We want a tabletop fighting-robot set for kids of eight and up: a walled arena, one spinner robot, one hammer robot and two infrared remotes, so two children can play straight from the box. Plan on 150,000 sets a year. It should sell for about $50, so it has to leave the factory at $14 or less.

The carton is 570 x 290 mm inside, and the set without the carton should stay under 1.4 kg. The arena has to go up without tools, keep the fight in and still let everybody see it. I also want a hazard or two at the edge that kids work by hand from outside. Somebody will lean on those with 30 N, and that mustn't break anything. Each robot stays under 110 mm wide so they can get round each other. It crosses the arena in under two seconds and has enough push to spin its wheels when it shoves. A good hit should knock armour off the other robot, and a child has to be able to put it back on by hand.

Robots run on three ordinary AAA cells each (IEC LR03, 4.5 V), remotes on two LR44 button cells. Control has to work from 1 m away with both players pressing at once. It's an indoor toy, sold in Europe and the US, so EN 71-1 and ASTM F963 apply. Think about small parts, batteries, and fingers near the weapons.

---

**What the fight asks for**

I take each robot at about 115 g, of which three AAA cells are 35 g. With a tyre grip of about 1, it can push with 0.115 x 9.81 = 1.1 N before its wheels spin (the hammer robot with less, as its tail rides on skids). The other loads are a weapon that hits or jams, and a child who presses 30 N on an arena hazard. At $14 for everything, the two robots must share as much as they can.

**An arena that packs in half**

A one-piece ring or floor doesn't fit a carton 290 mm wide. The floor is 510 mm square: two greyboard halves of 2.5 mm under a laminated sheet of 0.5 mm, which is also the hinge. It folds to 510 x 255 mm. A 2 mm ABS floor would weigh about the same (510 x 510 x 2 mm is 0.55 kg), but needs large moulds and costly resin, so die-cut card wins on price.

The ring has eight sides, from four straight walls and four corners. The walls drop over tapered dovetails on the corners, and a 5 mm peg under each corner stands in a 6 mm hole of the floor. The walls are ABS, 38 mm high, open underneath, with 1.8 mm skins. Solid ones would add about 70 g each (210 mm² x 312 mm x 1.05 g/cm³) and take the set to nearly 1.5 kg.

Four clear PET shields, 0.6 mm thick, stand 92 mm above the walls and so 130 mm above the floor. At 70 mm they would end 6 mm below the top of the hammer robot's swing, and nothing could be laid over them. They are die-cut and folded, which needs no mould.

**Hammers that a child leans on**

Two opposite corners carry a mallet on a 66 mm arm, worked by a paddle outside. Both ends must go down, so one lever won't do. A peg on the hammer runs in a slot of the paddle's arm, and 22.6 degrees at the paddle give 49.5 at the mallet. A spring of about 2 N lifts the mallet again.

A finger 20 mm out from the paddle's pin presses 8 mm outside the corner's foot. At 30 N that is 240 N mm, enough to rock a loose corner up. A keel under the paddle therefore lands on the floor together with the mallet. On one narrow foot, 21 to 24 mm from the pin, a push at the paddle's rim 27 mm out would still lift the corner with about 4 N (30 x 3 / 24), most of the ring's weight, and a push off centre would twist the paddle's neck. So the keel has two cross feet, 14 to 17 and 25 to 27 mm from the pin, which reach the paddle's rim. Half of the inner one takes the push at 0.7 MPa (30 N on 16 x 2.6 mm). Its ends rise 0.2 mm for the mould, about as much as the pin's play lets the paddle lean. Both levers are polycarbonate.

**Driving two small robots**

An N20 motor gives 1.6 mN m at stall and 9,000 rpm. Spinning the wheels takes 0.55 N x 9 mm = 5 mN m a side. One 4:1 stage gives 0.85 x 1.6 x 4 x 0.85 = 4.6 mN m, too little, and a top speed of 2.1 m/s, which crosses the arena in 0.2 s and is hard to steer. Two 4:1 stages give 0.85 x 1.6 x 16 x 0.75 = 16 mN m and 560 rpm, or 0.53 m/s on 18 mm tyres.

The motor lies in line with the wheel's axle, with a compound gear 7.9 mm beside both. Module 0.4 keeps the 32-tooth gear at 13.3 mm, inside the wheel's diameter. At module 0.5 it would come through the belly.

All four drives use the same motor, gears and tyre. The spinner robot's rear wheels follow through rubber rings, which saves two more gear trains. The driven axles are headed steel wire in greased slots of the chassis. At these loads ball bearings would only add cost.

**Weapons that jam**

The spinner's motor drives it 3:1 through a rubber ring. At full duty that would be 3,000 rpm and 6.4 m/s at the tips, too much to try on a finger first. The motor's driver therefore stays at half duty: 1,500 rpm, 1.7 mN m and 3.2 m/s, with a quarter of the energy in a hit. Gears would pass every jam on to the motor; the ring slips. The rotor is acetal and turns on a fixed 2 mm pin between two uprights. Its tips reach 20.2 mm from the pin and are rounded to 2 mm, as square ones would strike a finger with a corner.

The hammer needs torque instead. Its 6 g, taken wholly at 67 mm, ask for 4 mN m. Two 4:1 stages and a last one of 16 to 44 teeth make 44:1, which gives 39 mN m at stall. The arm meets hard stops at both ends of 206 degrees, so the last pinion sits on sloping dogs under a spring and slips at about 23 mN m. The middle of the head lands about 24 mm ahead of the robot's wedge.

**Armour that lets go**

Snap clips wear, and their release force drifts. Magnets hold evenly, but a loose small magnet is a swallowing hazard. So all ten 5 x 2 mm magnets are shut inside the robots, flat in pockets where they can't turn toward the slot in front of them. The armour carries only steel studs, whose 1.6 mm noses reach through that slot. I expect about 1.3 N a stud. Tapered keys keep each piece level and let it ride out under a blow.

The forks' tips reach no higher than 0.5 mm above the floor and slide under the other robot's wedge, whose underside is at 0.6 mm. As the wedge then rides up their ramps, the spinner comes within reach.

**Power, leads and infrared**

The cells lie across each chassis behind a door with a captive screw. One 16 x 47 mm receiver board serves both robots. Three stalled motors draw 1.8 A, so the supply and each motor have resettable fuses. Ten thin leads run in each robot on four keyed plugs, and none crosses a moving joint.

The receiver looks up through a dark window behind the weapon. Each remote has two rockers, a weapon button and a four-way channel switch, so the two players don't share a code. If packets stop for 0.2 s, the motors brake.

**How the pieces are made**

At 150,000 sets, injection moulding carries the housings, gears and armour. ABS does for the robots' bodies; acetal and nylon make the gears, the spinner and the belted rear wheels. Openings lean 3 degrees where mould steel shuts on steel, which saves slides. Pins and studs are cold-formed from wire, and contact plates are stamped.

**Putting it together**

Gears, wheels and tyres go on the driven axles first. The magnets, switch, drives and board are laid into the chassis from above. Then the spinner robot's rear wheels get their pins, pressed in from outside, and the hammer robot gets a frame that carries the hammer's gears. The lid brings its weapon's bearings, its leads are plugged in, and four screws from below close the robot. The same screws open it for service. The child unfolds the floor, sets the corners, drops the walls on and pushes the shields in.

**Check against the brief**

The model doesn't have the net named below yet.

- Carton 570 x 290 mm: met. The folded floor is 510 x 255 mm and the longest other piece, a shield, is 424 mm. The net's frame, folded once over a ring 496 mm across, will take about 500 x 250 mm.
- Under 1.4 kg: an estimated 1.22 kg without the net that the ring still needs; to be weighed with it.
- Arena up without tools: met.
- Keeping the fight in, in full view: the shields are clear, but the top is open, so how high armour flies is to be tested. Thrown up at the spinner's 3.2 m/s it would rise 0.5 m (3.2² / 19.6), far over the shields' 130 mm, so this is missed. The ring needs a fine net on a light folding frame, which may sag 16 mm before it meets the hammer's 114 mm reach. Its mesh, the frame's hinge and its hold on the shields' thin edges, against armour from below, have to be worked out. A clear sheet as thick as the shields would sag and weigh 0.19 kg, more than the 0.18 kg left (0.24 m² x 0.6 mm x 1.35 g/cm³).
- 30 N on a hazard: to be tested, at the paddle's rim and off centre too. The keel's feet reach the rim, so once they are down no push falls outside them to lift the corner. A robot under the mallet keeps them up: 30 N at the rim then rocks the corner with at least 450 N mm (30 x 15) and loads the hammer's peg with 56 N (30 x 27 / 14.4). Whether ring and peg bear that has to be worked out.
- Under 110 mm wide: met, at 98 and 82 mm.
- Across in two seconds: about 0.7 s at free speed, plus 0.4 s to reach full power. To be tested under load.
- Push: the motors have enough, with 16 mN m against 5. Whether the rubber rings carry the rear wheels' share is to be tested.
- Armour off at a hit, back on by hand: it goes back without tools. The release force is to be tested, with the spinner's tips rounded and its speed capped.
- Cells: met, with three LR03 and two LR44.
- 1 m range with both players pressing: to be tested through the net, with the hammer laid back over its robot's window, together with the matching of robots to channels. At 38 kHz overlapping packets are lost whatever their code, so their length and spacing have to be worked out first.
- EN 71-1 and ASTM F963: to be tested. The spinner's rounded tip runs at 3.2 m/s and is the first thing to try against fingers. If that isn't harmless, the cap in the motor's driver comes down further, which may weaken its hits too much. The paddle's feet stand 6 to 11 mm above the floor at rest, so a fingertip under them is to be tried as well, and one under the arena's mallets and the robot's hammer, whose head reaches 1.4 m/s (9,000 / 44 rpm at 67 mm). All cells, the swallowable LR44 too, lie behind doors with captive screws, which are to be drop-tested. The 34 mm side skirts and the 26 mm wide fork pairs are small parts, barred only for under-threes; the pack must warn of them.
- $14: not shown until parts, moulds, assembly and the net are costed. Card floor, die-cut shields, shared drives and one board serve it.

The forks clear the wedge by only 0.1 mm, so tyre size and moulding tolerance decide whether they slide under. That chain has to be worked out before moulds are cut.

design.py (build123d, millimetres) builds the pieces and their assembly, and ends with product, the parts list, where each made piece names the folder of its shop programs. Its other words: bodies: what moves as one, the first standing still; joins: how the copies of a body hold; joints: a tree, each at 0 in the pose drawn; stops: copies that meet at the end of a range; loops: pins that close a linkage; couples: gears, screws, belts and cables; followers: pushed along until they touch; springs: their two ends; cables: drawn only; order: each copy with the way it comes from, and how far; show: about six seconds of the product at work; bends: pressed aside as the other moves; yearly: how many are made in a year; spec: the ratings, loads, sizes and flows of such a product; drives: what moves each axis; tools: tool points with their payload. Part 1 of 4:

FILE: design.py
"""Tabletop combat arena with a spinner robot, a hammer robot and two infrared remotes."""

from math import acos, atan2, copysign, cos, degrees, dist, hypot, pi, radians, sin, sqrt, tan

from build123d import *


DRAFT = 0.6  # on every moulded face deeper than LAND
LAND = 3
SHUT = 3  # lean of the edges of an opening where steel shuts on steel
FILLET, WALL_FILLET = 0.7, 0.9  # inside corners of the robots and of the arena: half their walls
SLIP = 0.15  # play of pegs and glued seats
CUT = Mode.SUBTRACT
BOTH = (1, -1)
BASE = (Align.CENTER, Align.CENTER, Align.MIN)

# Arena. Heights count from the floor's top; r runs along a diagonal from the middle.
FLOOR, FLOOR_T, FLOOR_R = 510, 3, 5
FACE_T, FOLD_GAP = 0.5, 0.4  # the laminated top sheet, and the gap between the two boards under it
SHIELD_AT, CORNER_CUT = 248, 72  # middle to a shield; how far the corners are cut back
DIAGONAL = (2 * SHIELD_AT - CORNER_CUT) / sqrt(2) - SHIELD_AT  # how much further out a corner stands than a side
SEAM, SEAM_GAP = 156, 0.2  # middle of a side to the seam
WALL_H, WALL_T = 38, 1.8
WALL_IN, WALL_OUT = 242.6, 253
BAND_LOW, BAND_HIGH = 14, 29
RIB_PITCH, RIB_W = 7, 4.6
RELIEF, RELIEF_RAMP = 0.25, 0.35  # ribs, panels and hazard screws lie flat on the wall; their ramped edges strip off the mould without a slide
GROOVE_W, GROOVE_D = 1, 1.2
CROSS_RIBS = (-135, -80, -28, 28, 80, 135)
DOVETAIL = [(-1.6, -1.85), (0, -1.85), (4.2, -2.7), (4.2, 2.7), (0, 1.85), (-1.6, 1.85)]  # at its foot
DOVETAIL_H = 16
PEG_R, PEG_D, PEG_L, PEG_HOLE, PEG_RIB = 300, 5, 2.6, 6, 2.2  # a peg under each corner stands in a hole of the floor
SHIELD_T, SHIELD_H, SHIELD_BEND = 0.6, 92, 1.2
TAB_W, TAB_H, TABS, TAB_GUIDES = 24, 12, (-110, 0, 110), ((-7, 1), (0, -1), (7, 1))  # guides: place along a tab, side of it
GRID_PITCH, GRID_ROWS, GRID_W, GRID_D = 44, (25.7, 68), 0.6, 0.15
AUGER_AT, AUGER_Z, AUGER_L, AUGER_PITCH = 35, 14, 48, 9.2
AUGER_D, FLIGHTS, FLIGHT_W, FLIGHT_H, FLIGHT_LEAN = 5.6, 5, 4.6, 21, 14
PANELS, PANEL_W = (-70, 0, 70), 15
RAMP_R, RAMP_Z = 335, 7  # foot of a hammer corner's ramp
PILLAR_W, PILLAR_TOP = 14, (320.5, 36.6)
LEVER_W, HUB_W = 6, 9.4
ARM_SLOT, PADDLE_SLOT = 9.8, 8.8  # at the floor
LEVER_BORE = 1.99  # light, as PC cracks under hoop stress; the knurl holds
ARM_PIVOT, PADDLE_PIVOT = (304, 21.5), (323, 13)
ARM_L, ARM_REST, ARM_SWING = 66, 39, 49.5
MALLET_D, MALLET_L = 12, 18
TAIL_R, TAIL_REST, TAIL_W, TAIL_PEG = 7, -43, 4.4, 3.6
PADDLE_W, PADDLE_TILT = 33, 24
KEEL_T, KEEL_FEET = 2.6, ((14, 16.6), (24.6, 27))  # KEEL_FEET: from the pin, as they stand on the floor
RETURN_R, RETURN_SEAT, RETURN_D, RETURN_WIRE, RETURN_FREE = 315.6, 18.6, 4.6, 0.4, 22.5
RETURN_TOP = PILLAR_TOP[1] - WALL_T
COVER_SCREWS = [(312, -17), (312, 17)]

# Both robots: x forward, y left, z up from the floor.
BELLY, PAN, BELLY_EDGE = 1, 2.4, 0.5  # underside and top of the chassis floor, and its chamfer
LIP, FORK_LOW, WEDGE_LOW = 0.45, 0.05, 0.6  # the forks' lips pass under the wedge's, and that under the belly's chamfer
SKIN, RIB = 1.4, 1.2
AXLE_Z, AXLE_D, JOURNAL, GRIP = 9, 2, 2.15, 1.97  # GRIP: a bore pressed on a 2 mm shaft
TYRE_D, TYRE_W, RIM_D, TYRE_BORE = 18, 5.9, 13, 12.6
MODULE, HAMMER_MODULE, SHIFT, BACKLASH = 0.4, 0.5, 0.35, 0.12
PINION, GEAR, CLUTCH_PINION, HAMMER_GEAR = 8, 32, 16, 44  # teeth
SET_IN, CAP = 0.08, 0.6  # shafts stand closer by some of their play; journal slots end CAP over their axes
STAGE = MODULE * (PINION + GEAR) / 2 - SET_IN
GEAR_W = 2
MOTOR_W, MOTOR_H, MOTOR_L, MOTOR_SHAFT, MOTOR_REACH = 12, 10, 15, 1, 4.3  # N20 can
GEAR_PIN, FINE_JOURNAL, FINE_GRIP, PIN_INSET = 1, 1.12, 0.99, 3  # FINE_GRIP: a bore pressed on a knurled 1 mm shaft
PINION_AT, COMPOUND_AT, GEAR_AT, JOURNAL_AT, WHEEL_AT = 1.6, 1.5, 4.8, 7.4, 8.9  # from a motor's face
TYRE_RELIEF = (7.2, 1.1)  # radius and depth: clears the gate's stub on the rim's inner edge
THRUST_D, THRUST_IN, THRUST_OUT = 4, 0.2, 0.4  # bosses on the wheels' hubs take the side thrust and keep the tyres off the walls
PULLEY_W, WHEEL_PULLEY, RING = 2.3, 9, 1  # RING: cord of the rubber rings
BAY_W, BAY_L, BAY_WALL, BAY_ROOT = 32.8, 48.4, 1.1, 1.5  # for three IEC LR03 (AAA) cells
CELL_Z, CELL_PITCH, CELL_L = 7.55, 10.8, 44.3
BAY_TOP, ROOF = 12.85, 13.85
DOOR_T, DOOR_W, DOOR_L, DOOR_SCREW, HOOK_EDGE = 1.2, 33.8, 49.6, 28.5, 2.2
PLATE_T, PLATE_H, PLATE_TAG, PLATE_FOLD = 0.3, 8.5, 3, 1
SPRING_D, SPRING_WIRE, PIP_H = 3.8, 0.35, 0.6  # the three small springs; PIP_H: a plate's collars
CELL_SPRING, CLUTCH_SPRING, REMOTE_SPRING = (4, 6.5, 2.9), (4, 6.3, 3.5), (3, 5.1, 3.5)  # working coils, free and fitted length
PCB_T, PCB_W, PCB_L, PCB_PEG, EYE_X = 0.8, 16, 47, 21.7, -1
SOCKET_X, SOCKETS = 5.1, {"left": 17.6, "right": -17.6, "weapon": -12.2, "supply": 8.6}
PLUG_PITCH, PLUG_END, PLUG_H = 1.2, 2.5, 1.55  # Molex Pico-EZmate
EYE_W, EYE_L, EYE_LOW, EYE_TOP = 6.6, 7.6, 16.1, 20.2
SCREW_SEAT, PILOT, BOSS_D = 6.3, 1.6, 4.2  # 2 mm thread-forming screws
SPIGOT_D, SPIGOT_H, SPIGOT_PLAY = 3.8, 0.9, 0.25  # the end of a cover's boss, which locates it in the chassis
MAGNET_D, MAGNET_T, MAGNET_AT = 5, 2, 1.6  # MAGNET_AT: from the armour's back; a magnet holds its stud with about 1.3 N
STUD_D, STUD_L, STUD_HEAD = 3, 1.8, (6, 0.6)
NOSE_D, NOSE_SLOT = 1.6, 2.4  # a stud's nose touches its magnet through a slot half as wide as the magnet
KEY_W, KEY_H, KEY_FLANK = 11, 6, 30
INSERT_D, INSERT_L, INSERT_AT = 3, 3, 5.4
DOOR_WELL, DOOR_HOLE, WAIST_D = 1.8, 1.7, 1.45  # a door screw's M2 thread is wound through the hole once, and its waist then hangs in it
DOOR_GATE = 2.1  # from a door's screw to its gate, on top of the well
SWITCH_SEAT = 5.1

# Power switch
SLIDE_SWITCH_L = 8.5  # body length along the travel
SLIDE_SWITCH_W = 3.7  # body width
SLIDE_SWITCH_H = 3.5  # body height, along the lever
SLIDE_SWITCH_TURN = 0  # 0: lever up from the board, 90: lever level with the board
SLIDE_SWITCH_MID = 1.75  # height of the body's middle above the board
SLIDE_SWITCH_LEVER = 4  # how far the lever stands out
SLIDE_SWITCH_LEVER_X = 2  # lever size along the travel
SLIDE_SWITCH_LEVER_Y = 1.5  # lever size across
SLIDE_SWITCH_TRAVEL = 2  # travel from one position to the next
SLIDE_SWITCH_WAYS = 2  # positions
SLIDE_SWITCH_PINS = [[-2.5, 0], [0, 0], [2.5, 0]]  # pins' places on the board, x and y
SLIDE_SWITCH_PEGS = []  # x of the frame's solder legs, if it has them
SLIDE_SWITCH_PIN = 0.6  # pin width

# Spinner robot
WHITE_AT, WHITE_HEADING = (-136, -17.5), 54
W_HALF_L, W_HALF_W, W_RIM, W_TOP = 32, 45.6, 16.1, 17.5
W_FRONT_AXLE, W_REAR_AXLE, W_FACE, CHEEK_R = 21, -35, 26.6, 7.2
NOTCH_X, NOTCH_Y = 9, 8.6
W_SCREWS = [(x, s * y) for x, y in ((-27.4, 30), (8.3, 21.3)) for s in BOTH]
W_BAY_X, W_PCB_X, W_SWITCH = -13.9, -22.2, (-3, 29.6)
COWL_Y, COWL, COWL_BROW = 11, [(-30, W_TOP), (-16.5, 25.4), (2.4, 29.2)], 0.4  # three points of its arched roof; its open front leans back to x = COWL_BROW
HUMP_Y, HUMP_AT, HUMP_R, HUMP_EDGE = 20.5, (-5.3, 15.3), 11.8, 0.8
PANE_X, PANE_Y, PANE_SUNK, PANE_T, PANE_FRAME = (-28.4, -22.2), 7.5, 0.5, 1.1, (-27.3, -23.6, 4.6)  # frame: from x to x, half its width
PANE_GATE = -24.2
SPINNER_AT, SPINNER_R, SPINNER_POSE, DISC_R, TIP_R = (30.5, 25.7), 20.5, 88, 12.5, 2  # TIP_R rounds the striking corners, for fingers
SPIN_MOTOR, SPIN_FACE, SPIN_RING_Y = (-6.5, 19.2), -0.4, 3
MOTOR_PULLEY, SPINNER_PULLEY = 5, 15
UPRIGHT_T, UPRIGHT_BOSS, UPRIGHT_BOLT, EAR = 2.3, 0.6, (10.5, 20.5), (17, 47.5)
LUG_Y, UNDER_HEAD = 4.6, 1  # UNDER_HEAD: what a short screw clamps, which leaves it 4 of thread
RAIL_Z, RAIL_H, RAIL_T, RAIL_LIP, RAIL_MAGNET = 10.5, 12, 3.4, (20, 18), 11  # lip: half its length, height of its top
RAIL_X, RAIL_L = (W_FRONT_AXLE + W_REAR_AXLE) / 2, W_FRONT_AXLE - W_REAR_AXLE + RAIL_H + 1
FORK_Y, FORK_TIP, TINE_W, TINE_GAP, FRONT_MAGNET_Z = 27.5, 53, 10.5, 4.8, 6.5

# Hammer robot
DARK_AT, DARK_HEADING = (127, -8), 136
D_HALF_W, D_NOSE, D_TAIL, D_SHOULDER, D_HEEL = 35, (27, 13.7), (-38.4, 14), (-5.5, 27), -34.6
DECK_Z, DECK_REAR, DECK_FRONT, DECK_SLOT = 30.5, (-6.5, 18), (22, 21), 5.7
CHANNEL_Y, CHANNEL_D = 6, 1.2
CHANNEL_RELIEF, GEAR_RELIEF = (-23.5, 0.45), (3, 0.4)  # under the channel: front end and depth; under the deck: reach past the gears' axes and depth
D_AXLE, D_FACE, D_OUTER_JOURNAL = 10, 17.6, (32.7, 33.85)
D_SCREWS = [(x, s * 29.4) for x in (-27.4, 22.5) for s in BOTH]
D_BAY_X, D_PCB_X, D_SWITCH, FRAME_SCREWS = -15, -20, (20.3, 0), [(21, -12.6), (21, 12.6)]
FRAME_Z, FRAME_FRONT, FRAME_Y, FRAME_DOWELS = (14.1, 15.1), 25.1, D_FACE + JOURNAL_AT + RIB, [(-3.5, -5), (-3.5, 5)]
HAMMER_AT, HAMMER_RANGE = (13, 37), [-58, 148]  # laid back at rest, and the blow; the head stays off the floor
HUB_R, HUB_T, HUB_FLAT = 4, 2, 3.4  # the arm's eye, how far it reaches to the left, and the flat for its gate
TRAIN_LEAN, TRAIN_FACE = 11, -9.3
COLLAR_AT, COLLAR_D, COLLAR_T, COLLAR_HUB, CLUTCH_PINION_L, CLUTCH_HEAD = 9.5, 6.4, 1, (3.8, 0.8), 3.5, (4.4, 0.7)  # a slipping pinion stays clear of the spoked wheel
DOG_FOOT, DOG_TOP, DOG_H = 2.75, 0.6, 0.5  # flanks of 25 degrees
SPRING_AT = COLLAR_AT + COLLAR_T + CLUTCH_PINION_L
LAST_STAGE = HAMMER_MODULE * (CLUTCH_PINION + HAMMER_GEAR) / 2 - SET_IN
CLUTCH_X = HAMMER_AT[0] + LAST_STAGE * sin(radians(TRAIN_LEAN))
TRAIN_Z = HAMMER_AT[1] - LAST_STAGE * cos(radians(TRAIN_LEAN))
TRAIN_MOTOR_X = CLUTCH_X - 2 * STAGE
ARM_T, ARM_DEPTH, ARM_AIM, ARM_END = 4.4, 6.5, 134, (-48, 41.5)
HEAD_AT, HEAD_TURN, HEAD_L, HEAD_W, HEAD_T = (-46.5, 48.3), 50, 26, 15, 7.4
HUB_WHEEL_R, HUB_WHEEL_W, WHEEL_BOSS, WINDOWS = 11.5, 2.5, (11, 3.4), [48 + 66 * k for k in range(5)]  # boss: diameter, and how far it reaches to the left
GEAR_FACE, GEAR_DISH = 0.5, (3, 8.8, 1.1)  # gear and spoked wheel lie face to face, so far right of the middle; dish: radii and depth
SOCKET_R, SOCKET_W, SOCKET_T = 14, 8.8, 6.6  # the spoked wheel's socket for the arm
DRIVE_PEG = (7.5 * cos(radians(ARM_AIM)), 7.5 * sin(radians(ARM_AIM)))
BLOCK_Y, BLOCK_T, BLOCK_PEG, BLOCK_WEB, BLOCK_FOOT, BLOCK_TENON = 6, 4.2, 5.5, 1.4, 5.6, (1.3, 2)  # the pillow block on the left
POST_Y, POST_L, POST_W, POST_TOP, POST_TENON = 8.4, 6, 7, 2.2, (4.4, 2.4)  # the square block on the right; its top counts from the shaft
POST_TENON_L = SKIN - GEAR_RELIEF[1] - 0.1  # ends inside the deck, over the clutch gear
SHAFT_HEAD, SHAFT_DIMPLE = (4.4, 0.8), (1.8, -0.3)
SKIRT_X, SKIRT_Y, SKIRT_Z, SKIRT_MAGNET = (-26, 8), D_HALF_W - 0.22, 5.3, -5.5
WEDGE_BACK, WEDGE_TIP, WEDGE_TOP = D_NOSE[0] + 0.05, (54, 17.5), (37.5, 16.5, 16.5)
WEDGE_HALF_W = 41
WEDGE_SEAT, WEDGE_MAGNET = D_NOSE[0] - 0.2, 8.6

# Remote: x right and y up as seen from the front, z from the back to the front.
REMOTE_AT = (47, -127)
R_W, R_H, R_T, R_SPLIT, R_CORNER, R_EDGE = 51, 33.5, 16, 9.3, 4.5, 2
R_PCB_Z, R_PCB_W, R_PCB_Y = 10.4, 45, (-14, 12.8)
R_CELLS, R_CELL_D, R_CELL_H = [(-6.45, 4.4), (6.45, 4.4)], 11.6, 5.4  # IEC LR44
R_SCREWS, R_SPIGOT, R_DOOR_SCREW = [(-5, -5.2), (5, -5.2)], 3.7, (0, -10.3)
R_DOOR_W, R_DOOR_Y, R_HOOKS = 29, (-7.8, 11.3), (-11, 11)
ROCKERS, ROCKER_L, ROCKER_W, ROCKER_Z = [(-13, 3, 90), (10, 3, 0)], 17, 10, 12.05
DOME_AT, DOME_D, DOME_H = 5.5, 5, 0.3
ROCKER_TILT = round(degrees(atan2(DOME_H, DOME_AT + 0.9)), 1)  # until a dome lies flat
SCOOP_R, SCOOP_D, SCOOP_WALL = 9.6, 1.6, 13.9
BUTTON_X, SLIDER_X, SLIDER_TRAVEL, SLIDER_Y, LED_Z, LED_Y = 11.5, -11.5, 6, 12.9, 5, 12.1
BUTTON_Y, BUTTON_FLANGE, BUTTON_TRAVEL = R_H / 2 - SKIN - 1, (9, 5.4), 0.3
BUTTON_PLAY, BUTTON_OVERTRAVEL = 0.2, 0.35  # of the flange in the case, before and beyond the switch's travel
TACT_Y, TACT_BODY, TACT_PLUNGER, TACT_PEG = 12, (4.7, 1.65, 3.5), (2.6, 0.8, 1), 1.375  # Panasonic EVQPU


# ---------------------------------------------------------------- features

def polar(r, angle, about=(0, 0)):
    return about[0] + r * cos(radians(angle)), about[1] + r * sin(radians(angle))


def outline(points, radius=0):
    """A face through the points, with its corners rounded."""
    turn = sum(a[0] * b[1] - a[1] * b[0] for a, b in zip(points, [*points[1:], points[0]]))
    with BuildSketch() as sketch:
        Polygon(*(points if turn > 0 else points[::-1]), align=None)
        if radius:
            fillet(sketch.vertices(), radius)
    return sketch.face()


def rect(x0, x1, y0, y1, radius=0):
    return outline([(x0, y0), (x1, y0), (x1, y1), (x0, y1)], radius)


def slot(length, width, at=(0, 0), turn=0):
    with BuildSketch() as sketch:
        with Locations(at):
            SlotOverall(length, width, rotation=turn)
    return sketch.face()


def drawn(face, z0, z1, draft=None):
    """A face drawn from z0 to z1; deeper than LAND it narrows toward z1 by the draft."""
    depth = abs(z1 - z0)
    draft = DRAFT * (depth > LAND + 0.001) if draft is None else draft
    solid = Solid.extrude_taper(face, (0, 0, depth), draft) if draft else Solid.extrude(face, (0, 0, depth))
    return Pos(0, 0, z0) * (solid if z1 > z0 else solid.mirror(Plane.XY))


def pad(face, z0, z1, mode=Mode.ADD, draft=None):
    add(drawn(face, z0, z1, draft), mode=mode)


def block(x0, x1, y0, y1, z0, z1, mode=Mode.ADD, draft=None):
    pad(rect(x0, x1, y0, y1), z0, z1, mode, draft)


def post(places, d, z0, z1, mode=Mode.ADD, draft=None):
    """Round bosses or holes from z0 to z1."""
    depth = abs(z1 - z0)
    draft = DRAFT * (depth > LAND + 0.001) if draft is None else draft
    planes = [Plane((x, y, z0), (1, 0, 0), (0, 0, z1 - z0)) for x, y in places]
    tip = d / 2 - depth * tan(radians(draft))
    add([Solid.make_cone(d / 2, tip, depth, p) if draft else Solid.make_cylinder(d / 2, depth, p) for p in planes], mode=mode)


def eased(hollow, mouth, radius=FILLET):
    """A hollow that opens at the height mouth, with its other edges rounded: they are the piece's inside corners."""
    return hollow.solid().fillet(radius, [edge for edge in hollow.edges() if any(abs(v.Z - mouth) > 0.01 for v in edge.vertices())])


def rooted(wall, radius):
    """A wall with a fillet round its foot."""
    low, high = wall.bounding_box().min, wall.bounding_box().max
    with BuildPart() as part:
        add(wall)
        block(low.X - 3, high.X + 3, low.Y - 3, high.Y + 3, low.Z, low.Z - 1)
        fillet(part.faces().filter_by(Plane.XY).sort_by(Axis.Z)[1].inner_wires()[0].edges(), radius)
        split(bisect_by=Plane.XY.offset(low.Z))
    return part.part


def across(face, y0, y1):
    """A side view (x, z) drawn across from y0 to y1."""
    return Solid.extrude(Plane.XZ.offset(-y0) * face, (0, y1 - y0, 0))


def rod(start, end, d):
    way = Vector(end) - Vector(start)
    return Solid.make_cylinder(d / 2, way.length, Plane(start, z_dir=way))


def turned(profile):
    """A profile (r, z) turned about z."""
    return Solid.revolve(Plane.XZ * outline(profile), 360, Axis.Z)


def bore(d, z0, z1, at=(0, 0)):
    """A hole for a shaft, with a lead-in at each end."""
    r, lead_in = d / 2, 0.15 * round(d)
    add(Pos(*at) * turned([(0, z0), (r + lead_in, z0), (r, z0 + lead_in), (r, z1 - lead_in), (r + lead_in, z1), (0, z1)]), mode=CUT)


def faceted(facets, inside, inset=0):
    """A convex body round the point inside, bounded by planes through three points each, all moved in by inset."""
    with BuildPart() as body:
        Box(300, 300, 300)
        for a, b, c in facets:
            normal = (Vector(b) - Vector(a)).cross(Vector(c) - Vector(a)).normalized()
            normal *= -1 if normal.dot(Vector(inside) - Vector(a)) > 0 else 1
            split(bisect_by=Plane(Vector(a) - normal * inset, z_dir=normal), keep=Keep.BOTTOM)
    return body.part


def level(x0, z0, x1, z1):
    """A facet that runs square across, given by its side view."""
    return (x0, 0, z0), (x0, 1, z0), (x1, 0, z1)


def paired(*facets):
    return [[(x, s * y, z) for x, y, z in facet] for facet in facets for s in BOTH]


def teeth(count, shift=0.0, turn=0.0, module=MODULE):
    """Involute teeth of 20 degrees; one of them points at the angle turn."""
    pitch, pressure = module * count / 2, radians(20)
    base, root = pitch * cos(pressure), pitch - module * (1.45 - shift - 0.15 * (shift < 0))
    tip = pitch + module * (1 + shift - 0.1 * (shift > 0))
    involute = lambda a: tan(a) - a
    thick = module * (pi / 2 + 2 * shift * tan(pressure)) - BACKLASH * (0.5 - shift / 3)
    half = lambda r: degrees(thick / 2 / pitch + involute(pressure) - involute(acos(min(base / r, 1))))
    start = max(base, root)
    edges = []
    for k in range(count):
        at = turn + k * 360 / count
        rise, fall = ([polar(r, at + s * half(r)) for r in (start, (start + tip) / 2, tip)] for s in (-1, 1))
        feet = [polar(root, a) for a in (at - half(root), at + half(root), at + 360 / count - half(root))]
        edges += [Edge.make_three_point_arc(*rise), Edge.make_line(rise[2], fall[2]), Edge.make_three_point_arc(*fall[::-1]), Edge.make_line(feet[1], feet[2])]
        if root < base:
            edges += [Edge.make_line(feet[0], rise[0]), Edge.make_line(fall[0], feet[1])]
    face = Face(Wire(edges))
    return face if face.normal_at().Z > 0 else -face


def groove(pitch_d, z):
    """The (r, z) points of a pulley's groove for a rubber ring."""
    floor = (pitch_d - RING) / 2
    return [(floor + 1.1, z - 0.7), (floor, z - 0.45), (floor, z + 0.45), (floor + 1.1, z + 0.7)]


# ---------------------------------------------------------------- arena

PEG_HOLES = [polar(PEG_R, 45 + 90 * k) for k in range(4)]


def make_floor():
    """The top sheet, film-laminated against wear. It is glued across both boards and is the hinge on which they fold face to face."""
    with BuildPart() as floor:  # cut flush, not wrapped round the boards' edges
        with BuildSketch():
            RectangleRounded(FLOOR, FLOOR, FLOOR_R)
            with Locations(PEG_HOLES):
                Circle(PEG_HOLE / 2, mode=CUT)
        extrude(amount=FACE_T)
    return floor.part


def make_floor_board():
    with BuildPart() as board:
        with BuildSketch():
            RectangleRounded(FLOOR, FLOOR, FLOOR_R)
            with Locations(PEG_HOLES):
                Circle(PEG_HOLE / 2, mode=CUT)
            split(bisect_by=Plane.ZX.offset(FOLD_GAP / 2))
        extrude(amount=FLOOR_T - FACE_T)
    return board.part


def wall_lines(inset=0.0):
    """The wall's inner and outer face as (distance from the middle, height); inset gives those of its hollow."""
    top = WALL_H - (GROOVE_D + 1.2) * bool(inset)
    inner = [(WALL_IN + inset, 0), (WALL_IN + 0.4 + inset, BAND_HIGH), (WALL_IN + 2.8 + 0.7 * inset, top)]
    outer = [(WALL_OUT - inset, 0), (WALL_OUT - 0.5 - inset, top - 1.5), (WALL_OUT - 2 - inset / 2, top)]
    return inner, outer


def along_wall(section, half):
    """A section (distance, height) drawn along a wall that faces +x."""
    return across(outline(section), -half, half)


def wall_ribs(spots, face):
    """The upright ribs at the foot of an inner face that stands at x = face."""
    side = [(face + 1, RIB_W / 2 + RELIEF_RAMP), (face + 0.05, RIB_W / 2 + RELIEF_RAMP), (face - RELIEF, RIB_W / 2)]
    return [drawn(outline([(x, y + s * v) for s in BOTH for x, v in side[::s]]), 0, BAND_LOW) for y in spots]


def dovetail(side, play=0.0):
    """A corner's tapered tenon at one end of the wall that faces +x; with play, its socket."""
    middle, root = (WALL_IN + WALL_OUT) / 2, SEAM + SEAM_GAP / 2
    plan = outline([(middle + v + play * (1 if v > 0 else -1), side * (root - u * (1 + play / 4))) for u, v in DOVETAIL])
    return drawn(plan, 0, DOVETAIL_H + play / 2, SHUT)


def tab_guide(side):
    """A rib in the wall's hollow that bears on one face of a shield's tab, down to its tip."""
    face, top, low = SHIELD_AT + side * (SHIELD_T / 2 + 0.01), WALL_H - GROOVE_D, WALL_H - GROOVE_D - TAB_H
    line = wall_lines(WALL_T / 2)[side > 0]
    back = [(line[0][0], low), line[1], (line[2][0], top - 0.4)]
    with BuildPart() as guide:
        add(along_wall([(face + side * 0.25, top - 0.4), (face, top - 1.2), (face + side * 0.11, low), *back], 2))
        block(WALL_IN, WALL_OUT, -0.8, 0.8, top, low, Mode.INTERSECT)
    return guide.part


def wall_panels():
    """The sunk ground of a wall's panels: x along the wall, y up, z out of its face. Two hazard screws stay level with the face, so nothing catches a robot."""
    low, high, ramp = 2, BAND_HIGH - 1, degrees(atan2(RELIEF_RAMP, RELIEF))
    with BuildPart() as flight:
        for z, grown in ((0, 0), (-RELIEF, RELIEF_RAMP)):
            with BuildSketch(Plane.XY.offset(z)):
                Ellipse(FLIGHT_W / 2 + grown, FLIGHT_H / 2 + grown, rotation=FLIGHT_LEAN)
        loft()
    with BuildPart() as ground:
        for x in PANELS:
            for y0, y1 in ((low, BAND_LOW), (BAND_LOW + 1.2, high)):
                block(x - PANEL_W / 2, x + PANEL_W / 2, y0, y1, 0, -RELIEF, draft=ramp)
        for x in (-AUGER_AT, AUGER_AT):
            block(x - AUGER_L / 2 - 1.5, x + AUGER_L / 2 + 1.5, low, high, 0, -RELIEF, draft=ramp)
            block(x - AUGER_L / 2, x + AUGER_L / 2, AUGER_Z - AUGER_D / 2, AUGER_Z + AUGER_D / 2, -RELIEF, 0, CUT, draft=ramp)
            with Locations((x, AUGER_Z)), GridLocations(AUGER_PITCH, 0, FLIGHTS, 1):
                add(flight.part, mode=CUT)
    return ground.part


def make_straight_wall():
    half = SEAM - SEAM_GAP / 2
    (inner, outer), (room_in, room_out) = wall_lines(), wall_lines(WALL_T)
    with BuildPart() as wall:
        add(along_wall(inner + outer[::-1], half))
        block(WALL_IN - 9, WALL_OUT + 9, -half, half, 0, WALL_H, Mode.INTERSECT)
        ends = [WALL_T - half, *(y - s * RIB / 2 for y in CROSS_RIBS for s in BOTH), half - WALL_T]
        for y0, y1 in zip(ends[::2], ends[1::2]):  # open underneath, in cells between cross ribs
            cell = along_wall(room_in + room_out[::-1], half) & drawn(rect(WALL_IN - 9, WALL_OUT + 9, y0, y1), 0, WALL_H)
            add(eased(cell, 0, WALL_FILLET), mode=CUT)
        for s in BOTH:  # closed at the top, so that the wall holds the corner down
            add(dovetail(s, 0.2), mode=CUT)
        ribs = [s * (half - 4 - k * RIB_PITCH) for k in range(11) for s in BOTH]
        add(wall_ribs(ribs, WALL_IN))
        block(SHIELD_AT - GROOVE_W / 2, SHIELD_AT + GROOVE_W / 2, -half, half, WALL_H, WALL_H - GROOVE_D, CUT)
        for y in TABS:
            block(SHIELD_AT - GROOVE_W / 2, SHIELD_AT + GROOVE_W / 2, y - TAB_W / 2 - 0.6, y + TAB_W / 2 + 0.6, WALL_H, WALL_H - 2.8, CUT)
        add([Pos(0, y + dy) * tab_guide(side) for y in TABS for dy, side in TAB_GUIDES])
        face = Plane((WALL_IN, 0, 0), (0, -1, 0), (-BAND_HIGH, 0, inner[1][0] - WALL_IN))
        add(face.location * wall_panels(), mode=CUT)
    return wall.part


def round_corner(side, diagonal=None):
    """All that lies inside a line (distance, height) as it runs round the corner on +x."""
    sections = [(side, 45), (side, -45), (diagonal or [(r + DIAGONAL, z) for r, z in side], 0)]
    with BuildPart() as region:
        for k, (line, turn) in enumerate(sections):
            closed = [(150, line[0][1]), *line, (150, line[-1][1])]
            add(along_wall(closed, 300), rotation=(0, 0, turn), mode=Mode.INTERSECT if k else Mode.ADD)
    return region.part


def corner_sector(inset=0.0):
    """The plan of a corner between its two seams."""
    seam = SEAM + SEAM_GAP / 2 + inset
    return Rot(0, 0, -45) * drawn(rect(seam, 270, seam, 270), 0, WALL_H)


def corner_shell(ramp=None, ramp_room=None, gap=0):
    """A corner with its hollow, dovetails, shield groove and ribs; gap keeps ribs off the middle. Without a ramp it has a cross rib."""
    (inner, outer), (room_in, room_out) = wall_lines(), wall_lines(WALL_T)
    with BuildPart() as corner:
        add(round_corner(outer, ramp))
        add(corner_sector(), mode=Mode.INTERSECT)
        add(round_corner(inner), mode=CUT)
        with BuildPart(mode=Mode.PRIVATE) as hollow:
            add(round_corner(room_out, ramp_room))
            add(corner_sector(WALL_T), mode=Mode.INTERSECT)
            add(round_corner(room_in), mode=CUT)
            if not ramp:
                block(PEG_R - 9, PEG_R + 9, -PEG_RIB / 2, PEG_RIB / 2, WALL_H, 0, CUT)
        add([eased(cell, 0, WALL_FILLET) for cell in hollow.solids()], mode=CUT)
        with BuildPart(mode=CUT):
            for side, mode in ((1, Mode.ADD), (-1, CUT)):
                add(round_corner([(SHIELD_AT + side * GROOVE_W / 2, WALL_H - GROOVE_D), (SHIELD_AT + side * GROOVE_W / 2, WALL_H)]), mode=mode)
        for s in BOTH:
            add(dovetail(s), rotation=(0, 0, -45 * s))
            add(wall_ribs([s * (SEAM + 4 + k * RIB_PITCH) for k in range(2)], WALL_IN), rotation=(0, 0, -45 * s))
        add(wall_ribs([y for k in range(-6, 7) if abs(y := k * RIB_PITCH) >= gap], WALL_IN + DIAGONAL))
    return corner.part


def make_plain_corner():
    side = [(PEG_D / 2, 0), (PEG_D / 2, 0.6 - PEG_L), (PEG_D / 2 - 0.5, -PEG_L)]
    with BuildPart() as corner:
        add(corner_shell())
        add(along_wall([(PEG_R + s * u, z) for s in BOTH for u, z in side[::s]], PEG_RIB / 2 - 0.4))  # the cross rib ends in the peg
    return corner.part


def ramp_line(inset=0.0):
    top = wall_lines(inset)[1][2]
    return [(RAMP_R - inset, 0), (RAMP_R - inset - 0.4, RAMP_Z - 0.5 * inset), (top[0] + DIAGONAL + 1.5, top[1])]


def journal_line(z):
    """Side view of the walls that hold the two lever pins, closed at height z."""
    step, (first, last) = 314, (WALL_IN + DIAGONAL + 1, PADDLE_PIVOT[0] + 5)
    return [(first, z), (first, ARM_PIVOT[1]), (step - 1, ARM_PIVOT[1]), (step, PADDLE_PIVOT[1]), (last, PADDLE_PIVOT[1]), (last, z)]


def lever_pins():
    return [rod((r, -7.5, z), (r, 7.5, z), JOURNAL) for r, z in (ARM_PIVOT, PADDLE_PIVOT)]


def lever_slots():
    """The slots for the arm, which stops at the top of its slot, and for the paddle. Both widen toward the floor."""
    face, slope = WALL_IN + DIAGONAL, tan(radians(ARM_REST))
    stop = lambda r: ARM_PIVOT[1] + (ARM_PIVOT[0] - r) * slope + LEVER_W / 2 / cos(radians(ARM_REST))
    with BuildPart() as slots:
        block(face - 3, face + 6, -ARM_SLOT / 2, ARM_SLOT / 2, 0, WALL_H, draft=SHUT)
        add(across(outline([(face - 4, 0), (face - 4, stop(face - 4)), (face + 4, stop(face + 4)), (face + 4, 0)]), -9, 9), mode=Mode.INTERSECT)
        block(PADDLE_PIVOT[0] - 1, RAMP_R + 3, -PADDLE_SLOT / 2, PADDLE_SLOT / 2, 0, 19, draft=SHUT)
    return slots.part


def make_hammer_corner():
    half, roof = PILLAR_W / 2, RETURN_TOP
    with BuildPart() as corner:
        add(corner_shell(ramp_line(), ramp_line(WALL_T), gap=RIB_PITCH))
        with BuildPart():  # pillar
            add(across(outline([(304.6, roof - 0.5), (304.6, PILLAR_TOP[1]), PILLAR_TOP, (332, RAMP_Z + 2)]), -half, half))
            block(290, 340, -half, half, RAMP_Z, WALL_H, Mode.INTERSECT)
        with BuildPart():  # walls for the pins
            for s in BOTH:
                block(290, 340, s * 5, s * 6.9, WALL_H, 10)
            add(round_corner([(r + 1, z) for r, z in wall_lines(WALL_T)[1]], [(r + 0.5, z + 0.3) for r, z in ramp_line(WALL_T)]), mode=Mode.INTERSECT)
            add(round_corner([(r + 1, z) for r, z in wall_lines()[0]]), mode=CUT)
            add(across(outline(journal_line(0)), -10, 10), mode=CUT)
        fillet(corner.edges().filter_by(lambda edge: 6 < abs(edge.center().Y) < half and edge.length > 25 and edge.is_interior), WALL_FILLET)  # roots of the pillar and of those walls
        room = across(outline([(305, 5), (305.5, roof), (PILLAR_TOP[0] - 1.4, roof), (331.4, 5)]), -half, half) & drawn(rect(290, 340, -5.3, 5.3), 0, WALL_H)
        add(eased(room, 5, WALL_FILLET), mode=CUT)  # room in the pillar
        add(lever_slots(), mode=CUT)
        add(lever_pins(), mode=CUT)
        post([(RETURN_R, 0)], RETURN_D - 2 * RETURN_WIRE - 0.2, roof, roof - 2.5)  # spring spigot
        with BuildPart():  # screw bosses
            post(COVER_SCREWS, 4.8, WALL_H, 4)
            add(round_corner(wall_lines()[1], ramp_line(1)), mode=Mode.INTERSECT)
        post(COVER_SCREWS, PILOT + 0.1, 4, 12, CUT)
    return corner.part


def make_corner_cover():
    """Closes a hammer corner from below and carries the lower halves of its journals."""
    face, edge, side = WALL_IN + DIAGONAL, RAMP_R - WALL_T - 0.3, (WALL_OUT - WALL_T - 0.3) * sqrt(2)
    back = face + WALL_T + 0.6
    with BuildPart() as cover:
        pad(outline([(back, -45), (side - 45, -45), (edge, edge - side), (edge, side - edge), (side - 45, 45), (back, 45)]), 0, 1.6)
        with BuildPart():
            for s in BOTH:
                block(back + 3, PADDLE_PIVOT[0] + 2.3, s * 5, s * 6.9, 1.6, WALL_H)
            add(across(outline(journal_line(0)), -10, 10), mode=Mode.INTERSECT)
        post(COVER_SCREWS, 7, 1.6, 4)
        fillet(cover.faces().filter_by(Plane.XY).sort_by(Axis.Z)[1].inner_wires().edges(), WALL_FILLET)
        add(lever_pins(), mode=CUT)
        for x0, x1, width, top in ((face, back + 0.5, ARM_SLOT, 13), (edge - 0.4, RAMP_R - 0.2, PADDLE_SLOT, RAMP_Z - 1)):  # close the levers' slots
            with BuildPart():
                block(x0, x1, -width, width, 0, top)
                block(x0 - 2, x1 + 2, 0.3 - width / 2, width / 2 - 0.3, 0, top, Mode.INTERSECT, draft=SHUT)
        add(Pos(PEG_R, 0) * turned([(0, 0), (PEG_D / 2, 0), (PEG_D / 2, 0.6 - PEG_L), (PEG_D / 2 - 0.5, -PEG_L), (0, -PEG_L)]))
        post([(PEG_R, 0)], PEG_D - 2 * RIB, 1.6, RIB - PEG_L, CUT)
        post(COVER_SCREWS, 4.4, 0, 2.5, CUT)
        post(COVER_SCREWS, 2.3, 2.5, 4, CUT)
    return cover.part


def make_arena_hammer():
    """About its pin, at rest: x outward, y up."""
    half = LEVER_W / 2
    aim = (0, 0, 180 - ARM_REST)
    peg = polar(TAIL_R, TAIL_REST)
    with BuildPart() as head:
        end = [(0, MALLET_L / 2), (MALLET_D / 2 - 0.6, MALLET_L / 2 - 0.4), (MALLET_D / 2, MALLET_L / 2 - 1)]
        add(Pos(ARM_L, 0) * Rot(90, 0, 0) * turned(end + [(r, -z) for r, z in end[::-1]]))
        for s in BOTH:  # cored from both sides to an even wall
            for y0, y1 in ((0.7, MALLET_L / 2 - 2), (-0.7, 2 - MALLET_L / 2)):
                block(ARM_L - 4.2, ARM_L + 4.2, y0, y1, s * MALLET_D / 2, s * 0.8, CUT)
    with BuildPart() as hammer:
        for s in BOTH:
            add(drawn(rect(0, ARM_L - 5, -half, half), 0, s * 2.2, draft=DRAFT), rotation=aim)
        add(head.part, rotation=aim)
        for s in BOTH:
            post([(0, 0)], 4.8, 0, s * HUB_W / 2)
        pad(slot(TAIL_R + TAIL_W, TAIL_W, polar(TAIL_R / 2, TAIL_REST), TAIL_REST), 0, -4.2)
        post([peg], TAIL_PEG, 0, half)
        bore(LEVER_BORE, -HUB_W / 2, HUB_W / 2)
    return hammer.part


def tail_peg(swing=0.0):
    """Where the hammer's peg stands, as seen from the paddle's pin."""
    r, z = polar(TAIL_R, TAIL_REST + swing, ARM_PIVOT)
    return r - PADDLE_PIVOT[0], z - PADDLE_PIVOT[1]


def make_paddle():
    """About its pin, at rest: x outward, y up."""
    reach, aim = hypot(*tail_peg()), degrees(atan2(*tail_peg()[::-1]))
    seat = (RETURN_R - PADDLE_PIVOT[0], RETURN_SEAT - PADDLE_PIVOT[1])
    stroke, floor = aim - degrees(atan2(*tail_peg(ARM_SWING)[::-1])), 0.03 - PADDLE_PIVOT[1]
    first, last = KEEL_FEET[0][0] + 1, KEEL_FEET[1][1] - 1
    keel = outline([(2, 0), (2, -2), (12.5, -6), (first, floor), (last, floor), (last, -2), (12, -1)], 0.8)
    with BuildPart() as plate:
        for s in BOTH:
            block(8, 32, -3.5, -0.3, 0, s * PADDLE_W / 2)
            for x0, x1 in KEEL_FEET:  # cross feet out to the rim, so that no push falls outside them
                add(drawn(rect(x0, x1, floor + 0.02, -2), 0, s * PADDLE_W / 2), rotation=(0, 0, stroke - PADDLE_TILT))
        plan = [(9.2, 4), (13.5, PADDLE_W / 2), (16.5, PADDLE_W / 2), (27, 7)]
        add(across(outline(plan + [(x, -z) for x, z in plan[::-1]], 2), -15, 5), mode=Mode.INTERSECT)
    with BuildPart() as paddle:
        add(plate.part, rotation=(0, 0, PADDLE_TILT))
        for s in BOTH:
            post([(0, 0)], 5.4, 0, s * HUB_W / 2)
            add(drawn(outline([(0, -2.3), (12, -3.45), (12, -0.35), (0, 2.3)]), 0, s * LEVER_W / 2, DRAFT), rotation=(0, 0, PADDLE_TILT))
            pad(outline([(0, -2), (0, 2), (seat[0] + 2.4, seat[1]), (seat[0] - 1.8, seat[1]), (seat[0] - 1.2, 0.2)]), 0, s * 2.2, draft=DRAFT)
            add(drawn(keel, 0, s * KEEL_T / 2), rotation=(0, 0, stroke))  # lands on the floor with the mallet and takes the finger's force
        pad(slot(12.1, TAIL_PEG + 3, polar(reach - 2.15, aim), aim), 0.3, 2.8)
        pad(slot(TAIL_PEG + 1.9, TAIL_PEG + 0.2, polar(reach + 0.1, aim), aim), 0, 3, CUT)
        block(seat[0] - RETURN_D / 2 - 0.6, seat[0], seat[1], seat[1] + 2, 0, 3, CUT)
        add(rod((seat[0], seat[1] - 1, 0), (seat[0], seat[1] + 2.5, 0), 3))  # spring spigot
        bore(LEVER_BORE, -HUB_W / 2, HUB_W / 2)
    return paddle.part


def coil(outer, wire, length):
    with BuildPart() as spring:
        with BuildSketch():
            Circle(outer / 2)
            Circle(outer / 2 - wire, mode=CUT)
        extrude(amount=length)
    return spring.part


def make_return_spring():
    return coil(RETURN_D, RETURN_WIRE, RETURN_TOP - RETURN_SEAT)


SHIELD_SIDE = SHIELD_AT - CORNER_CUT  # half the long face
SHIELD_WING = CORNER_CUT / sqrt(2) - 0.3
SHIELD_TOP, SHIELD_NICK = SHIELD_H + GROOVE_D, 3


def make_shield():
    """One side with half of each neighbouring corner: x along the side, y toward the arena, z = 0 in the wall's groove."""
    ends = [(s * (SHIELD_SIDE + SHIELD_WING / sqrt(2)), SHIELD_WING / sqrt(2)) for s in BOTH]
    with BuildPart() as shield:
        with BuildSketch():
            with BuildLine():
                FilletPolyline(ends[1], (-SHIELD_SIDE, 0), (SHIELD_SIDE, 0), ends[0], radius=SHIELD_BEND + SHIELD_T / 2)
            trace(line_width=SHIELD_T)
        extrude(amount=SHIELD_TOP)
        for x in TABS:
            add(across(outline([(x - TAB_W / 2, 0), (x - TAB_W / 2 + 2, -TAB_H), (x + TAB_W / 2 - 2, -TAB_H), (x + TAB_W / 2, 0)]), -SHIELD_T / 2, SHIELD_T / 2))
        nick = across(outline([(-SHIELD_NICK, SHIELD_TOP), (0, SHIELD_TOP - SHIELD_NICK), (SHIELD_NICK, SHIELD_TOP)]), -1, 1)
        add([Pos(*end) * Rot(0, 0, 45 * s) * nick for end, s in zip(ends, BOTH)], mode=CUT)
        crease = lambda x0, x1, z0, z1: across(rect(x0, x1, z0, z1), -SHIELD_T / 2, GRID_D - SHIELD_T / 2)
        add([crease(k * GRID_PITCH - GRID_W / 2, k * GRID_PITCH + GRID_W / 2, 0.5, SHIELD_TOP) for k in range(-3, 4)], mode=CUT)
        for z in GRID_ROWS:
            add(crease(1 - SHIELD_SIDE, SHIELD_SIDE - 1, z - GRID_W / 2, z + GRID_W / 2), mode=CUT)
            add([Pos(s * SHIELD_SIDE, 0) * Rot(0, 0, 45 * s) * crease(s, s * (SHIELD_WING - 2), z - GRID_W / 2, z + GRID_W / 2) for s in BOTH], mode=CUT)
    return shield.part



def make_motor_pinion():
    with BuildPart() as pinion:
        pad(teeth(PINION, SHIFT), 0, MOTOR_REACH - PINION_AT)
        bore(FINE_GRIP, 0, MOTOR_REACH - PINION_AT)
    return pinion.part


def big_gear(z):
    pad(teeth(GEAR, -SHIFT, 180 / GEAR), z, z + GEAR_W)


def make_compound_gear():
    with BuildPart() as gear:
        post([(0, 0)], 3, 0, 0.5)
        big_gear(0.5)
        pad(teeth(PINION, SHIFT), 0.5 + GEAR_W, 5.4)
        post([(0, 0)], 2.3, 5.4, 5.7)
        bore(FINE_GRIP, 0, 5.7)
    return gear.part


def make_wheel_gear():
    with BuildPart() as gear:
        big_gear(0)
        post([(0, 0)], 4, GEAR_W, GEAR_W + 0.4)
        post([(0, 0)], AXLE_HEAD[0] + SLIP, 0, AXLE_HEAD[1], CUT)
        post([(0, 0)], GRIP, 0, GEAR_W + 0.4, CUT)
    return gear.part


def wheel(shoulder, hole=GRIP, inner=0, outer=0):
    """A wheel whose rim begins at z = shoulder, with a pulley before it if there is room. Its hub stands proud by inner and outer."""
    rim, end = RIM_D / 2, shoulder + TYRE_W
    pulley = [(WHEEL_PULLEY / 2 + 0.6, 0), *groove(WHEEL_PULLEY, 1.4), (WHEEL_PULLEY / 2 + 0.6, shoulder)] if shoulder else []
    with BuildPart() as part:
        add(turned([(0, 0), *pulley, (rim, shoulder), (rim - 0.08, end - 0.4), (rim - 0.4, end), (0, end)]))
        post([(0, 0)], THRUST_D, -inner, end + outer, draft=0)
        bore(hole, -inner, end + outer)
        add(turned([(2.2, end), (2.3, shoulder + 1.4), (rim - 1.4, shoulder + 1.4), (rim - 1.3, end)]), mode=CUT)
    return part.part


def make_belt_wheel():
    return wheel(PULLEY_W)


def make_rear_wheel():
    return wheel(PULLEY_W, JOURNAL, outer=THRUST_OUT)


def make_plain_wheel():
    return wheel(0, inner=THRUST_IN)


def make_tyre():
    with BuildPart() as tyre:
        add(turned([(TYRE_BORE / 2, TYRE_RELIEF[1] + 0.3), TYRE_RELIEF, (TYRE_RELIEF[0], 0), (TYRE_D / 2, 0), (TYRE_D / 2, TYRE_W), (TYRE_BORE / 2 - 0.08, TYRE_W)]))
        fillet(tyre.edges().filter_by(GeomType.CIRCLE).sort_by(SortBy.RADIUS)[-2:], 1)
    return tyre.part


AXLE_HEAD, PIN_HEAD, CLUTCH_TAIL = (3, 0.5), (3.2, 0.6), (AXLE_D, 1.8)
# Wire, length, knurled stretches from the tip, head (diameter, height), and a nose on the head or a dimple in it (likewise)
SHAFTS = {
    "front_axle": (AXLE_D, 14, [(2.5, 9), (11.7, 13.4)], AXLE_HEAD),
    "drive_axle": (AXLE_D, 11.3, [(1.8, 6.8), (9, 10.7)], AXLE_HEAD),
    "rear_axle": (AXLE_D, 12, [(10, 11.3)], PIN_HEAD),
    "spinner_pin": (AXLE_D, 24, [(20.8, 23.2)], PIN_HEAD),
    "clutch_shaft": (AXLE_D, SPRING_AT + CLUTCH_SPRING[2] + CLUTCH_HEAD[1], [(4.7, 6.8), (8.9, 10.4)], CLUTCH_HEAD, CLUTCH_TAIL),
    "armour_stud": (STUD_D, STUD_L + STUD_HEAD[1], [(0.4, 1.7)], STUD_HEAD, (NOSE_D, MAGNET_AT - STUD_HEAD[1])),
    "gear_pin": (GEAR_PIN, 10, [(3.2, 6.8)]),
    "hammer_shaft": (AXLE_D, 24, [(9.6, 17.8)], SHAFT_HEAD, SHAFT_DIMPLE),
    "lever_pin": (AXLE_D, 14, [(3, 11)]),
}
LENGTH = {name: sizes[1] for name, sizes in SHAFTS.items()}


def shaft_profile(d, length, knurls, head=None, tail=None):
    """The (r, z) points of a pin with a chamfered tip; its knurls aren't drawn."""
    r, c = d / 2, d / 10
    points = [(0, 0), (r - c, 0), (r, c)]
    if head:
        points += [(r, length - head[1]), (head[0] / 2, length - head[1]), (head[0] / 2, length)]
    if tail:
        r, c = tail[0] / 2, tail[0] / 10
        points += [(r, length)]
        length += tail[1]
    if tail or not head:
        points += [(r, length - copysign(c, tail[1] if tail else 1)), (r - c, length)]
    return points + [(0, length)]

def shaft(name):
    with BuildPart() as part:
        add(turned(shaft_profile(*SHAFTS[name])))
    return part.part


def make_gear_pin():
    return shaft("gear_pin")


def make_front_axle():
    return shaft("front_axle")


def make_rear_axle():
    return shaft("rear_axle")


def make_drive_axle():
    return shaft("drive_axle")


def make_spinner_pin():
    return shaft("spinner_pin")


def make_lever_pin():
    return shaft("lever_pin")


def make_armour_stud():
    return shaft("armour_stud")


def plate_outline(width, unfolded=0):
    """A contact plate about the cells' axes, with the tag that goes through the bay's roof."""
    x, top, tag, tip = width / 2, BAY_TOP - CELL_Z, PLATE_TAG / 2, ROOF - CELL_Z + PLATE_T + unfolded
    return [(-x, top - PLATE_H), (x, top - PLATE_H), (x, top), (tag, top), (tag, tip), (-tag, tip), (-tag, top), (-x, top)]


END_PLATE_W, BRIDGE_PLATE_W, PLATE_R, LINK_H = 8, 19, 0.2, 8
PIP_D = SPRING_D - 2 * SPRING_WIRE
END_PIPS, BRIDGE_PIPS = [(0, 0)], [(s * CELL_PITCH / 2, 0) for s in BOTH]


def flat_plate(width, pips, unfolded=0):
    """A collar stands at each cell: a spring is crimped on it, or the plus pole bears on its rim."""
    with BuildPart() as plate:
        pad(outline(plate_outline(width, unfolded), PLATE_R), 0, PLATE_T)
        post(pips, PIP_D, 0, -PIP_H)
        post(pips, PIP_D - PLATE_T, PLATE_T, -PIP_H, CUT)
    return plate.part


def contact_plate(width, pips):
    with BuildPart() as plate:
        add(flat_plate(width, pips))
        block(-PLATE_TAG / 2, PLATE_TAG / 2, ROOF - CELL_Z, ROOF - CELL_Z + PLATE_T, 0, PLATE_T + PLATE_FOLD)  # folded over the roof
    return plate.part


def make_end_plate():
    return contact_plate(END_PLATE_W, END_PIPS)


def make_bridge_plate():
    return contact_plate(BRIDGE_PLATE_W, BRIDGE_PIPS)


def make_cell_link():
    with BuildPart() as link:
        pad(rect(-BRIDGE_PLATE_W / 2, BRIDGE_PLATE_W / 2, -LINK_H / 2, LINK_H / 2, PLATE_R), 0, PLATE_T)
    return link.part


def make_cell_spring():
    return coil(SPRING_D, SPRING_WIRE, CELL_SPRING[2])


def door_cup(at):
    """The well on a door that sinks its screw's head and keeps the screw."""
    post([at], 6.6, 0, DOOR_WELL + 1)
    post([at], 4.4, 0, DOOR_WELL, CUT)
    post([at], DOOR_HOLE, DOOR_WELL, DOOR_WELL + 1, CUT)


def door_hook(x, y, way):
    """A riser at a door's edge y, with a tongue that lies on the housing's floor."""
    block(x - 2.3, x + 2.3, y - way, y + way * 1.9, 0, DOOR_T)
    block(x - 2.3, x + 2.3, y + way * 0.9, y + way * 1.9, DOOR_T, SKIN + 1.1)
    block(x - 2.3, x + 2.3, y + way * 0.9, y + way * 3.1, SKIN + 0.1, SKIN + 1.1)


def hook_window(x, y, way, z):
    """The way through a floor at height z for a door's hook."""
    block(x - 2.5, x + 2.5, y - way * 0.7, y + way * HOOK_EDGE, z, z + 3, CUT)
    block(x - 2.5, x + 2.5, y + way, y + way * 3.4, z + SKIN, z + 3, CUT)


def insert_boss(at, z):
    """The boss over a door's well, with room for the screw's thread to back out and a seat for a knurled brass M2 insert."""
    post([at], 9.1, z + SKIN, z + 4, draft=1)
    post([at], 6.9, z + 4, z + INSERT_AT + INSERT_L, draft=1)
    post([at], 6.9, z, z + DOOR_WELL + 1, CUT)
    post([at], 2.2, z + DOOR_WELL + 1, z + INSERT_AT, CUT)
    pad(slot(DOOR_GATE + 2.4, 2.4, (at[0] + DOOR_GATE / 2, at[1])), z + DOOR_WELL + 1, z + DOOR_WELL + 1.6, CUT)  # for the stub of the door's gate
    post([at], INSERT_D, z + INSERT_AT, z + INSERT_AT + INSERT_L, CUT)


def make_battery_door():
    with BuildPart() as door:
        pad(rect(-DOOR_W / 2, DOOR_W / 2, -DOOR_L / 2, DOOR_L / 2, 2), 0, DOOR_T)
        block(-3.3, 3.3, DOOR_L / 2 - 1, DOOR_SCREW, 0, DOOR_T)
        door_cup((0, DOOR_SCREW))
        door_hook(0, -DOOR_L / 2, -1)
    return door.part


CONTACTS = [("End plate", -1, 1), ("Bridge plate", 0.5, 1), ("Bridge plate", -0.5, -1), ("End plate", 1, -1)]  # cell pitches from the bay's middle, end of the bay


def battery_bay(middle):
    """Three AAA cells lie across the chassis, behind a door underneath."""
    x0, x1, y = middle - BAY_W / 2, middle + BAY_W / 2, BAY_L / 2
    door_top, dx, dy = BELLY + DOOR_T, DOOR_W / 2 + 0.15, DOOR_L / 2 + 0.15
    with BuildPart() as housing:  # its wide root covers the door's rebate; at the back it leans on the body's wall
        add(rooted(drawn(rect(x0 - BAY_WALL, x1 + BAY_WALL, -y - BAY_WALL, y + BAY_WALL), PAN, ROOF), BAY_ROOT))
        block(x0 - BAY_WALL - BAY_ROOT, x0 - BAY_WALL, -BAY_L, BAY_L, PAN, ROOF, CUT, draft=0)
    with BuildPart() as bay:  # square where the contact plates lie under the roof
        block(x0, x1, -y - 0.1, y + 0.1, BELLY, BAY_TOP)
        fillet(bay.edges().filter_by(lambda edge: edge.center().Z > BELLY + 1 and abs(edge.center().X - middle) > 1), BAY_WALL / 2)
    add(housing.part)
    insert_boss((middle, DOOR_SCREW), BELLY)
    add(bay.part, mode=CUT)
    pad(rect(middle - dx, middle + dx, -dy, dy, 2.15), BELLY, door_top, CUT)
    block(middle - 3.45, middle + 3.45, y, DOOR_SCREW, BELLY, door_top, CUT)
    hook_window(middle, -DOOR_L / 2, -1, BELLY)
    for _, k, s in CONTACTS:
        x = middle + k * CELL_PITCH
        block(x - PLATE_TAG / 2 - 0.2, x + PLATE_TAG / 2 + 0.2, s * (y - PLATE_T - 0.15), s * y, BAY_TOP, ROOF, CUT)


def board_pegs(x):
    return [(x, s * PCB_PEG) for s in BOTH]


def screw_wells(places):
    """Wells in a chassis floor for the screws that draw the cover down, each under a socket for the cover's boss."""
    seat, r = SCREW_SEAT + RIB, (SPIGOT_D + SPIGOT_PLAY) / 2
    post(places, 6.4, PAN, seat + SPIGOT_H)
    post(places, 4.3, BELLY, SCREW_SEAT, CUT)
    socket = turned([(0, SCREW_SEAT), (1.2, SCREW_SEAT), (1.2, seat), (r, seat), (r, seat + SPIGOT_H - 0.3), (r + 0.3, seat + SPIGOT_H), (0, seat + SPIGOT_H)])
    add([Pos(*at) * socket for at in places], mode=CUT)


def screw_bosses(places, root):
    """A cover's bosses, which hang from the height root."""
    seat = SCREW_SEAT + RIB
    post(places, BOSS_D, root, seat + SPIGOT_H + 0.1)
    post(places, SPIGOT_D, seat + SPIGOT_H + 0.1, seat)


def switch_seat(at, turn):
    """A socket for the power switch, over a dish that keeps its lever off the floor."""
    place = Pos(*at) * Rot(0, 0, turn)
    x, y = SLIDE_SWITCH_L / 2, SLIDE_SWITCH_W / 2
    add(place * drawn(rect(-x - 1.3, x + 1.3, -y - 1.3, y + 1.3), PAN, SWITCH_SEAT + 2.6))
    add(place * drawn(rect(-x - 0.08, x + 0.08, -y - 0.08, y + 0.08), SWITCH_SEAT, SWITCH_SEAT + 2.6), mode=CUT)
    add(place * drawn(rect(-x, x, -y, y), BELLY, SWITCH_SEAT - 1.1), mode=CUT)
    add(place * drawn(rect(-2.5, 2.5, -1.25, 1.25), SWITCH_SEAT - 1.1, SWITCH_SEAT), mode=CUT)


def switch_keeper(at, turn, root):
    """A rib from the height root that holds the power switch down in its socket, beside its pins."""
    add(Pos(*at) * Rot(0, 0, turn) * drawn(rect(-3, 3, 0.7, 0.7 + RIB + 0.1), root, SWITCH_SEAT + SLIDE_SWITCH_H + 0.1))


def armour_key():
    """Two tapered pads beside a stud's head, on an armour's back at z = 0. They keep it level, and ride out under a blow."""
    return [drawn(rect(s * (STUD_HEAD[0] / 2 + 0.3), s * KEY_W / 2, -KEY_H / 2, KEY_H / 2), 0, 0.05 - STUD_HEAD[1], KEY_FLANK) for s in BOTH]


def armour_land():
    """The same on a flat land, for a back that leans or stands off."""
    return [drawn(rect(-KEY_W / 2, KEY_W / 2, -KEY_H / 2, KEY_H / 2), 0, 1), *armour_key()]


def stud_hole():
    r = STUD_D / 2 - 0.015
    return turned([(0, 0), (r + 0.2, 0), (r, 0.2), (r, STUD_L + 0.1), (0, STUD_L + 0.1)])


def nose_slot(x, y, turn, z):
    """The way for a stud's nose through a seat's skin, open to the belly."""
    top = z + NOSE_D / 2 + 0.3
    flare = (top - BELLY) * tan(radians(SHUT))
    half = NOSE_SLOT / 2 + flare
    return Pos(x, y) * Rot(0, 0, turn) * drawn(rect(-half, half, 0.5 - flare, MAGNET_AT + 0.1 + flare), BELLY, top, SHUT)


def magnet_seat(x, y, turn, z):
    """A wall's seat for armour whose back lies at (x, y), turned so that its y points inward: a recess outside, and behind a slotted skin the magnet's pocket."""
    place, r, top = Pos(x, y) * Rot(0, 0, turn), MAGNET_D / 2 + SLIP, z + KEY_H / 2 + 0.05
    flare, slope = (top - BELLY) * tan(radians(DRAFT)), tan(radians(KEY_FLANK))
    flank = [(KEY_W / 2 + flare + 0.05 - v * slope, v) for v in (-0.5, STUD_HEAD[1] + flare)]
    add(place * drawn(rect(-KEY_W / 2 - 1, KEY_W / 2 + 1, 0.8, 1.85), PAN, top + 1))
    add(place * drawn(rect(-r - 1.05, r + 1.05, 0.8, MAGNET_AT + MAGNET_T + 1.1), PAN, top + 1))
    add(place * drawn(rect(-r, r, MAGNET_AT - 0.07, MAGNET_AT + MAGNET_T + 0.1), top + 1, z - MAGNET_D / 2), mode=CUT)
    add(place * drawn(outline(flank + [(-u, v) for u, v in flank[::-1]]), BELLY, top), mode=CUT)
    add(nose_slot(x, y, turn, z), mode=CUT)


def magnet_keepers(seats, root):
    """Ribs from the height root that shut the magnets in their pockets."""
    rib = rect(-1.8, 1.8, MAGNET_AT + 0.2, MAGNET_AT + MAGNET_T - 0.2)
    add([Pos(x, y) * Rot(0, 0, turn) * drawn(rib, root, z + MAGNET_D / 2 + 0.1) for x, y, turn, z in seats])
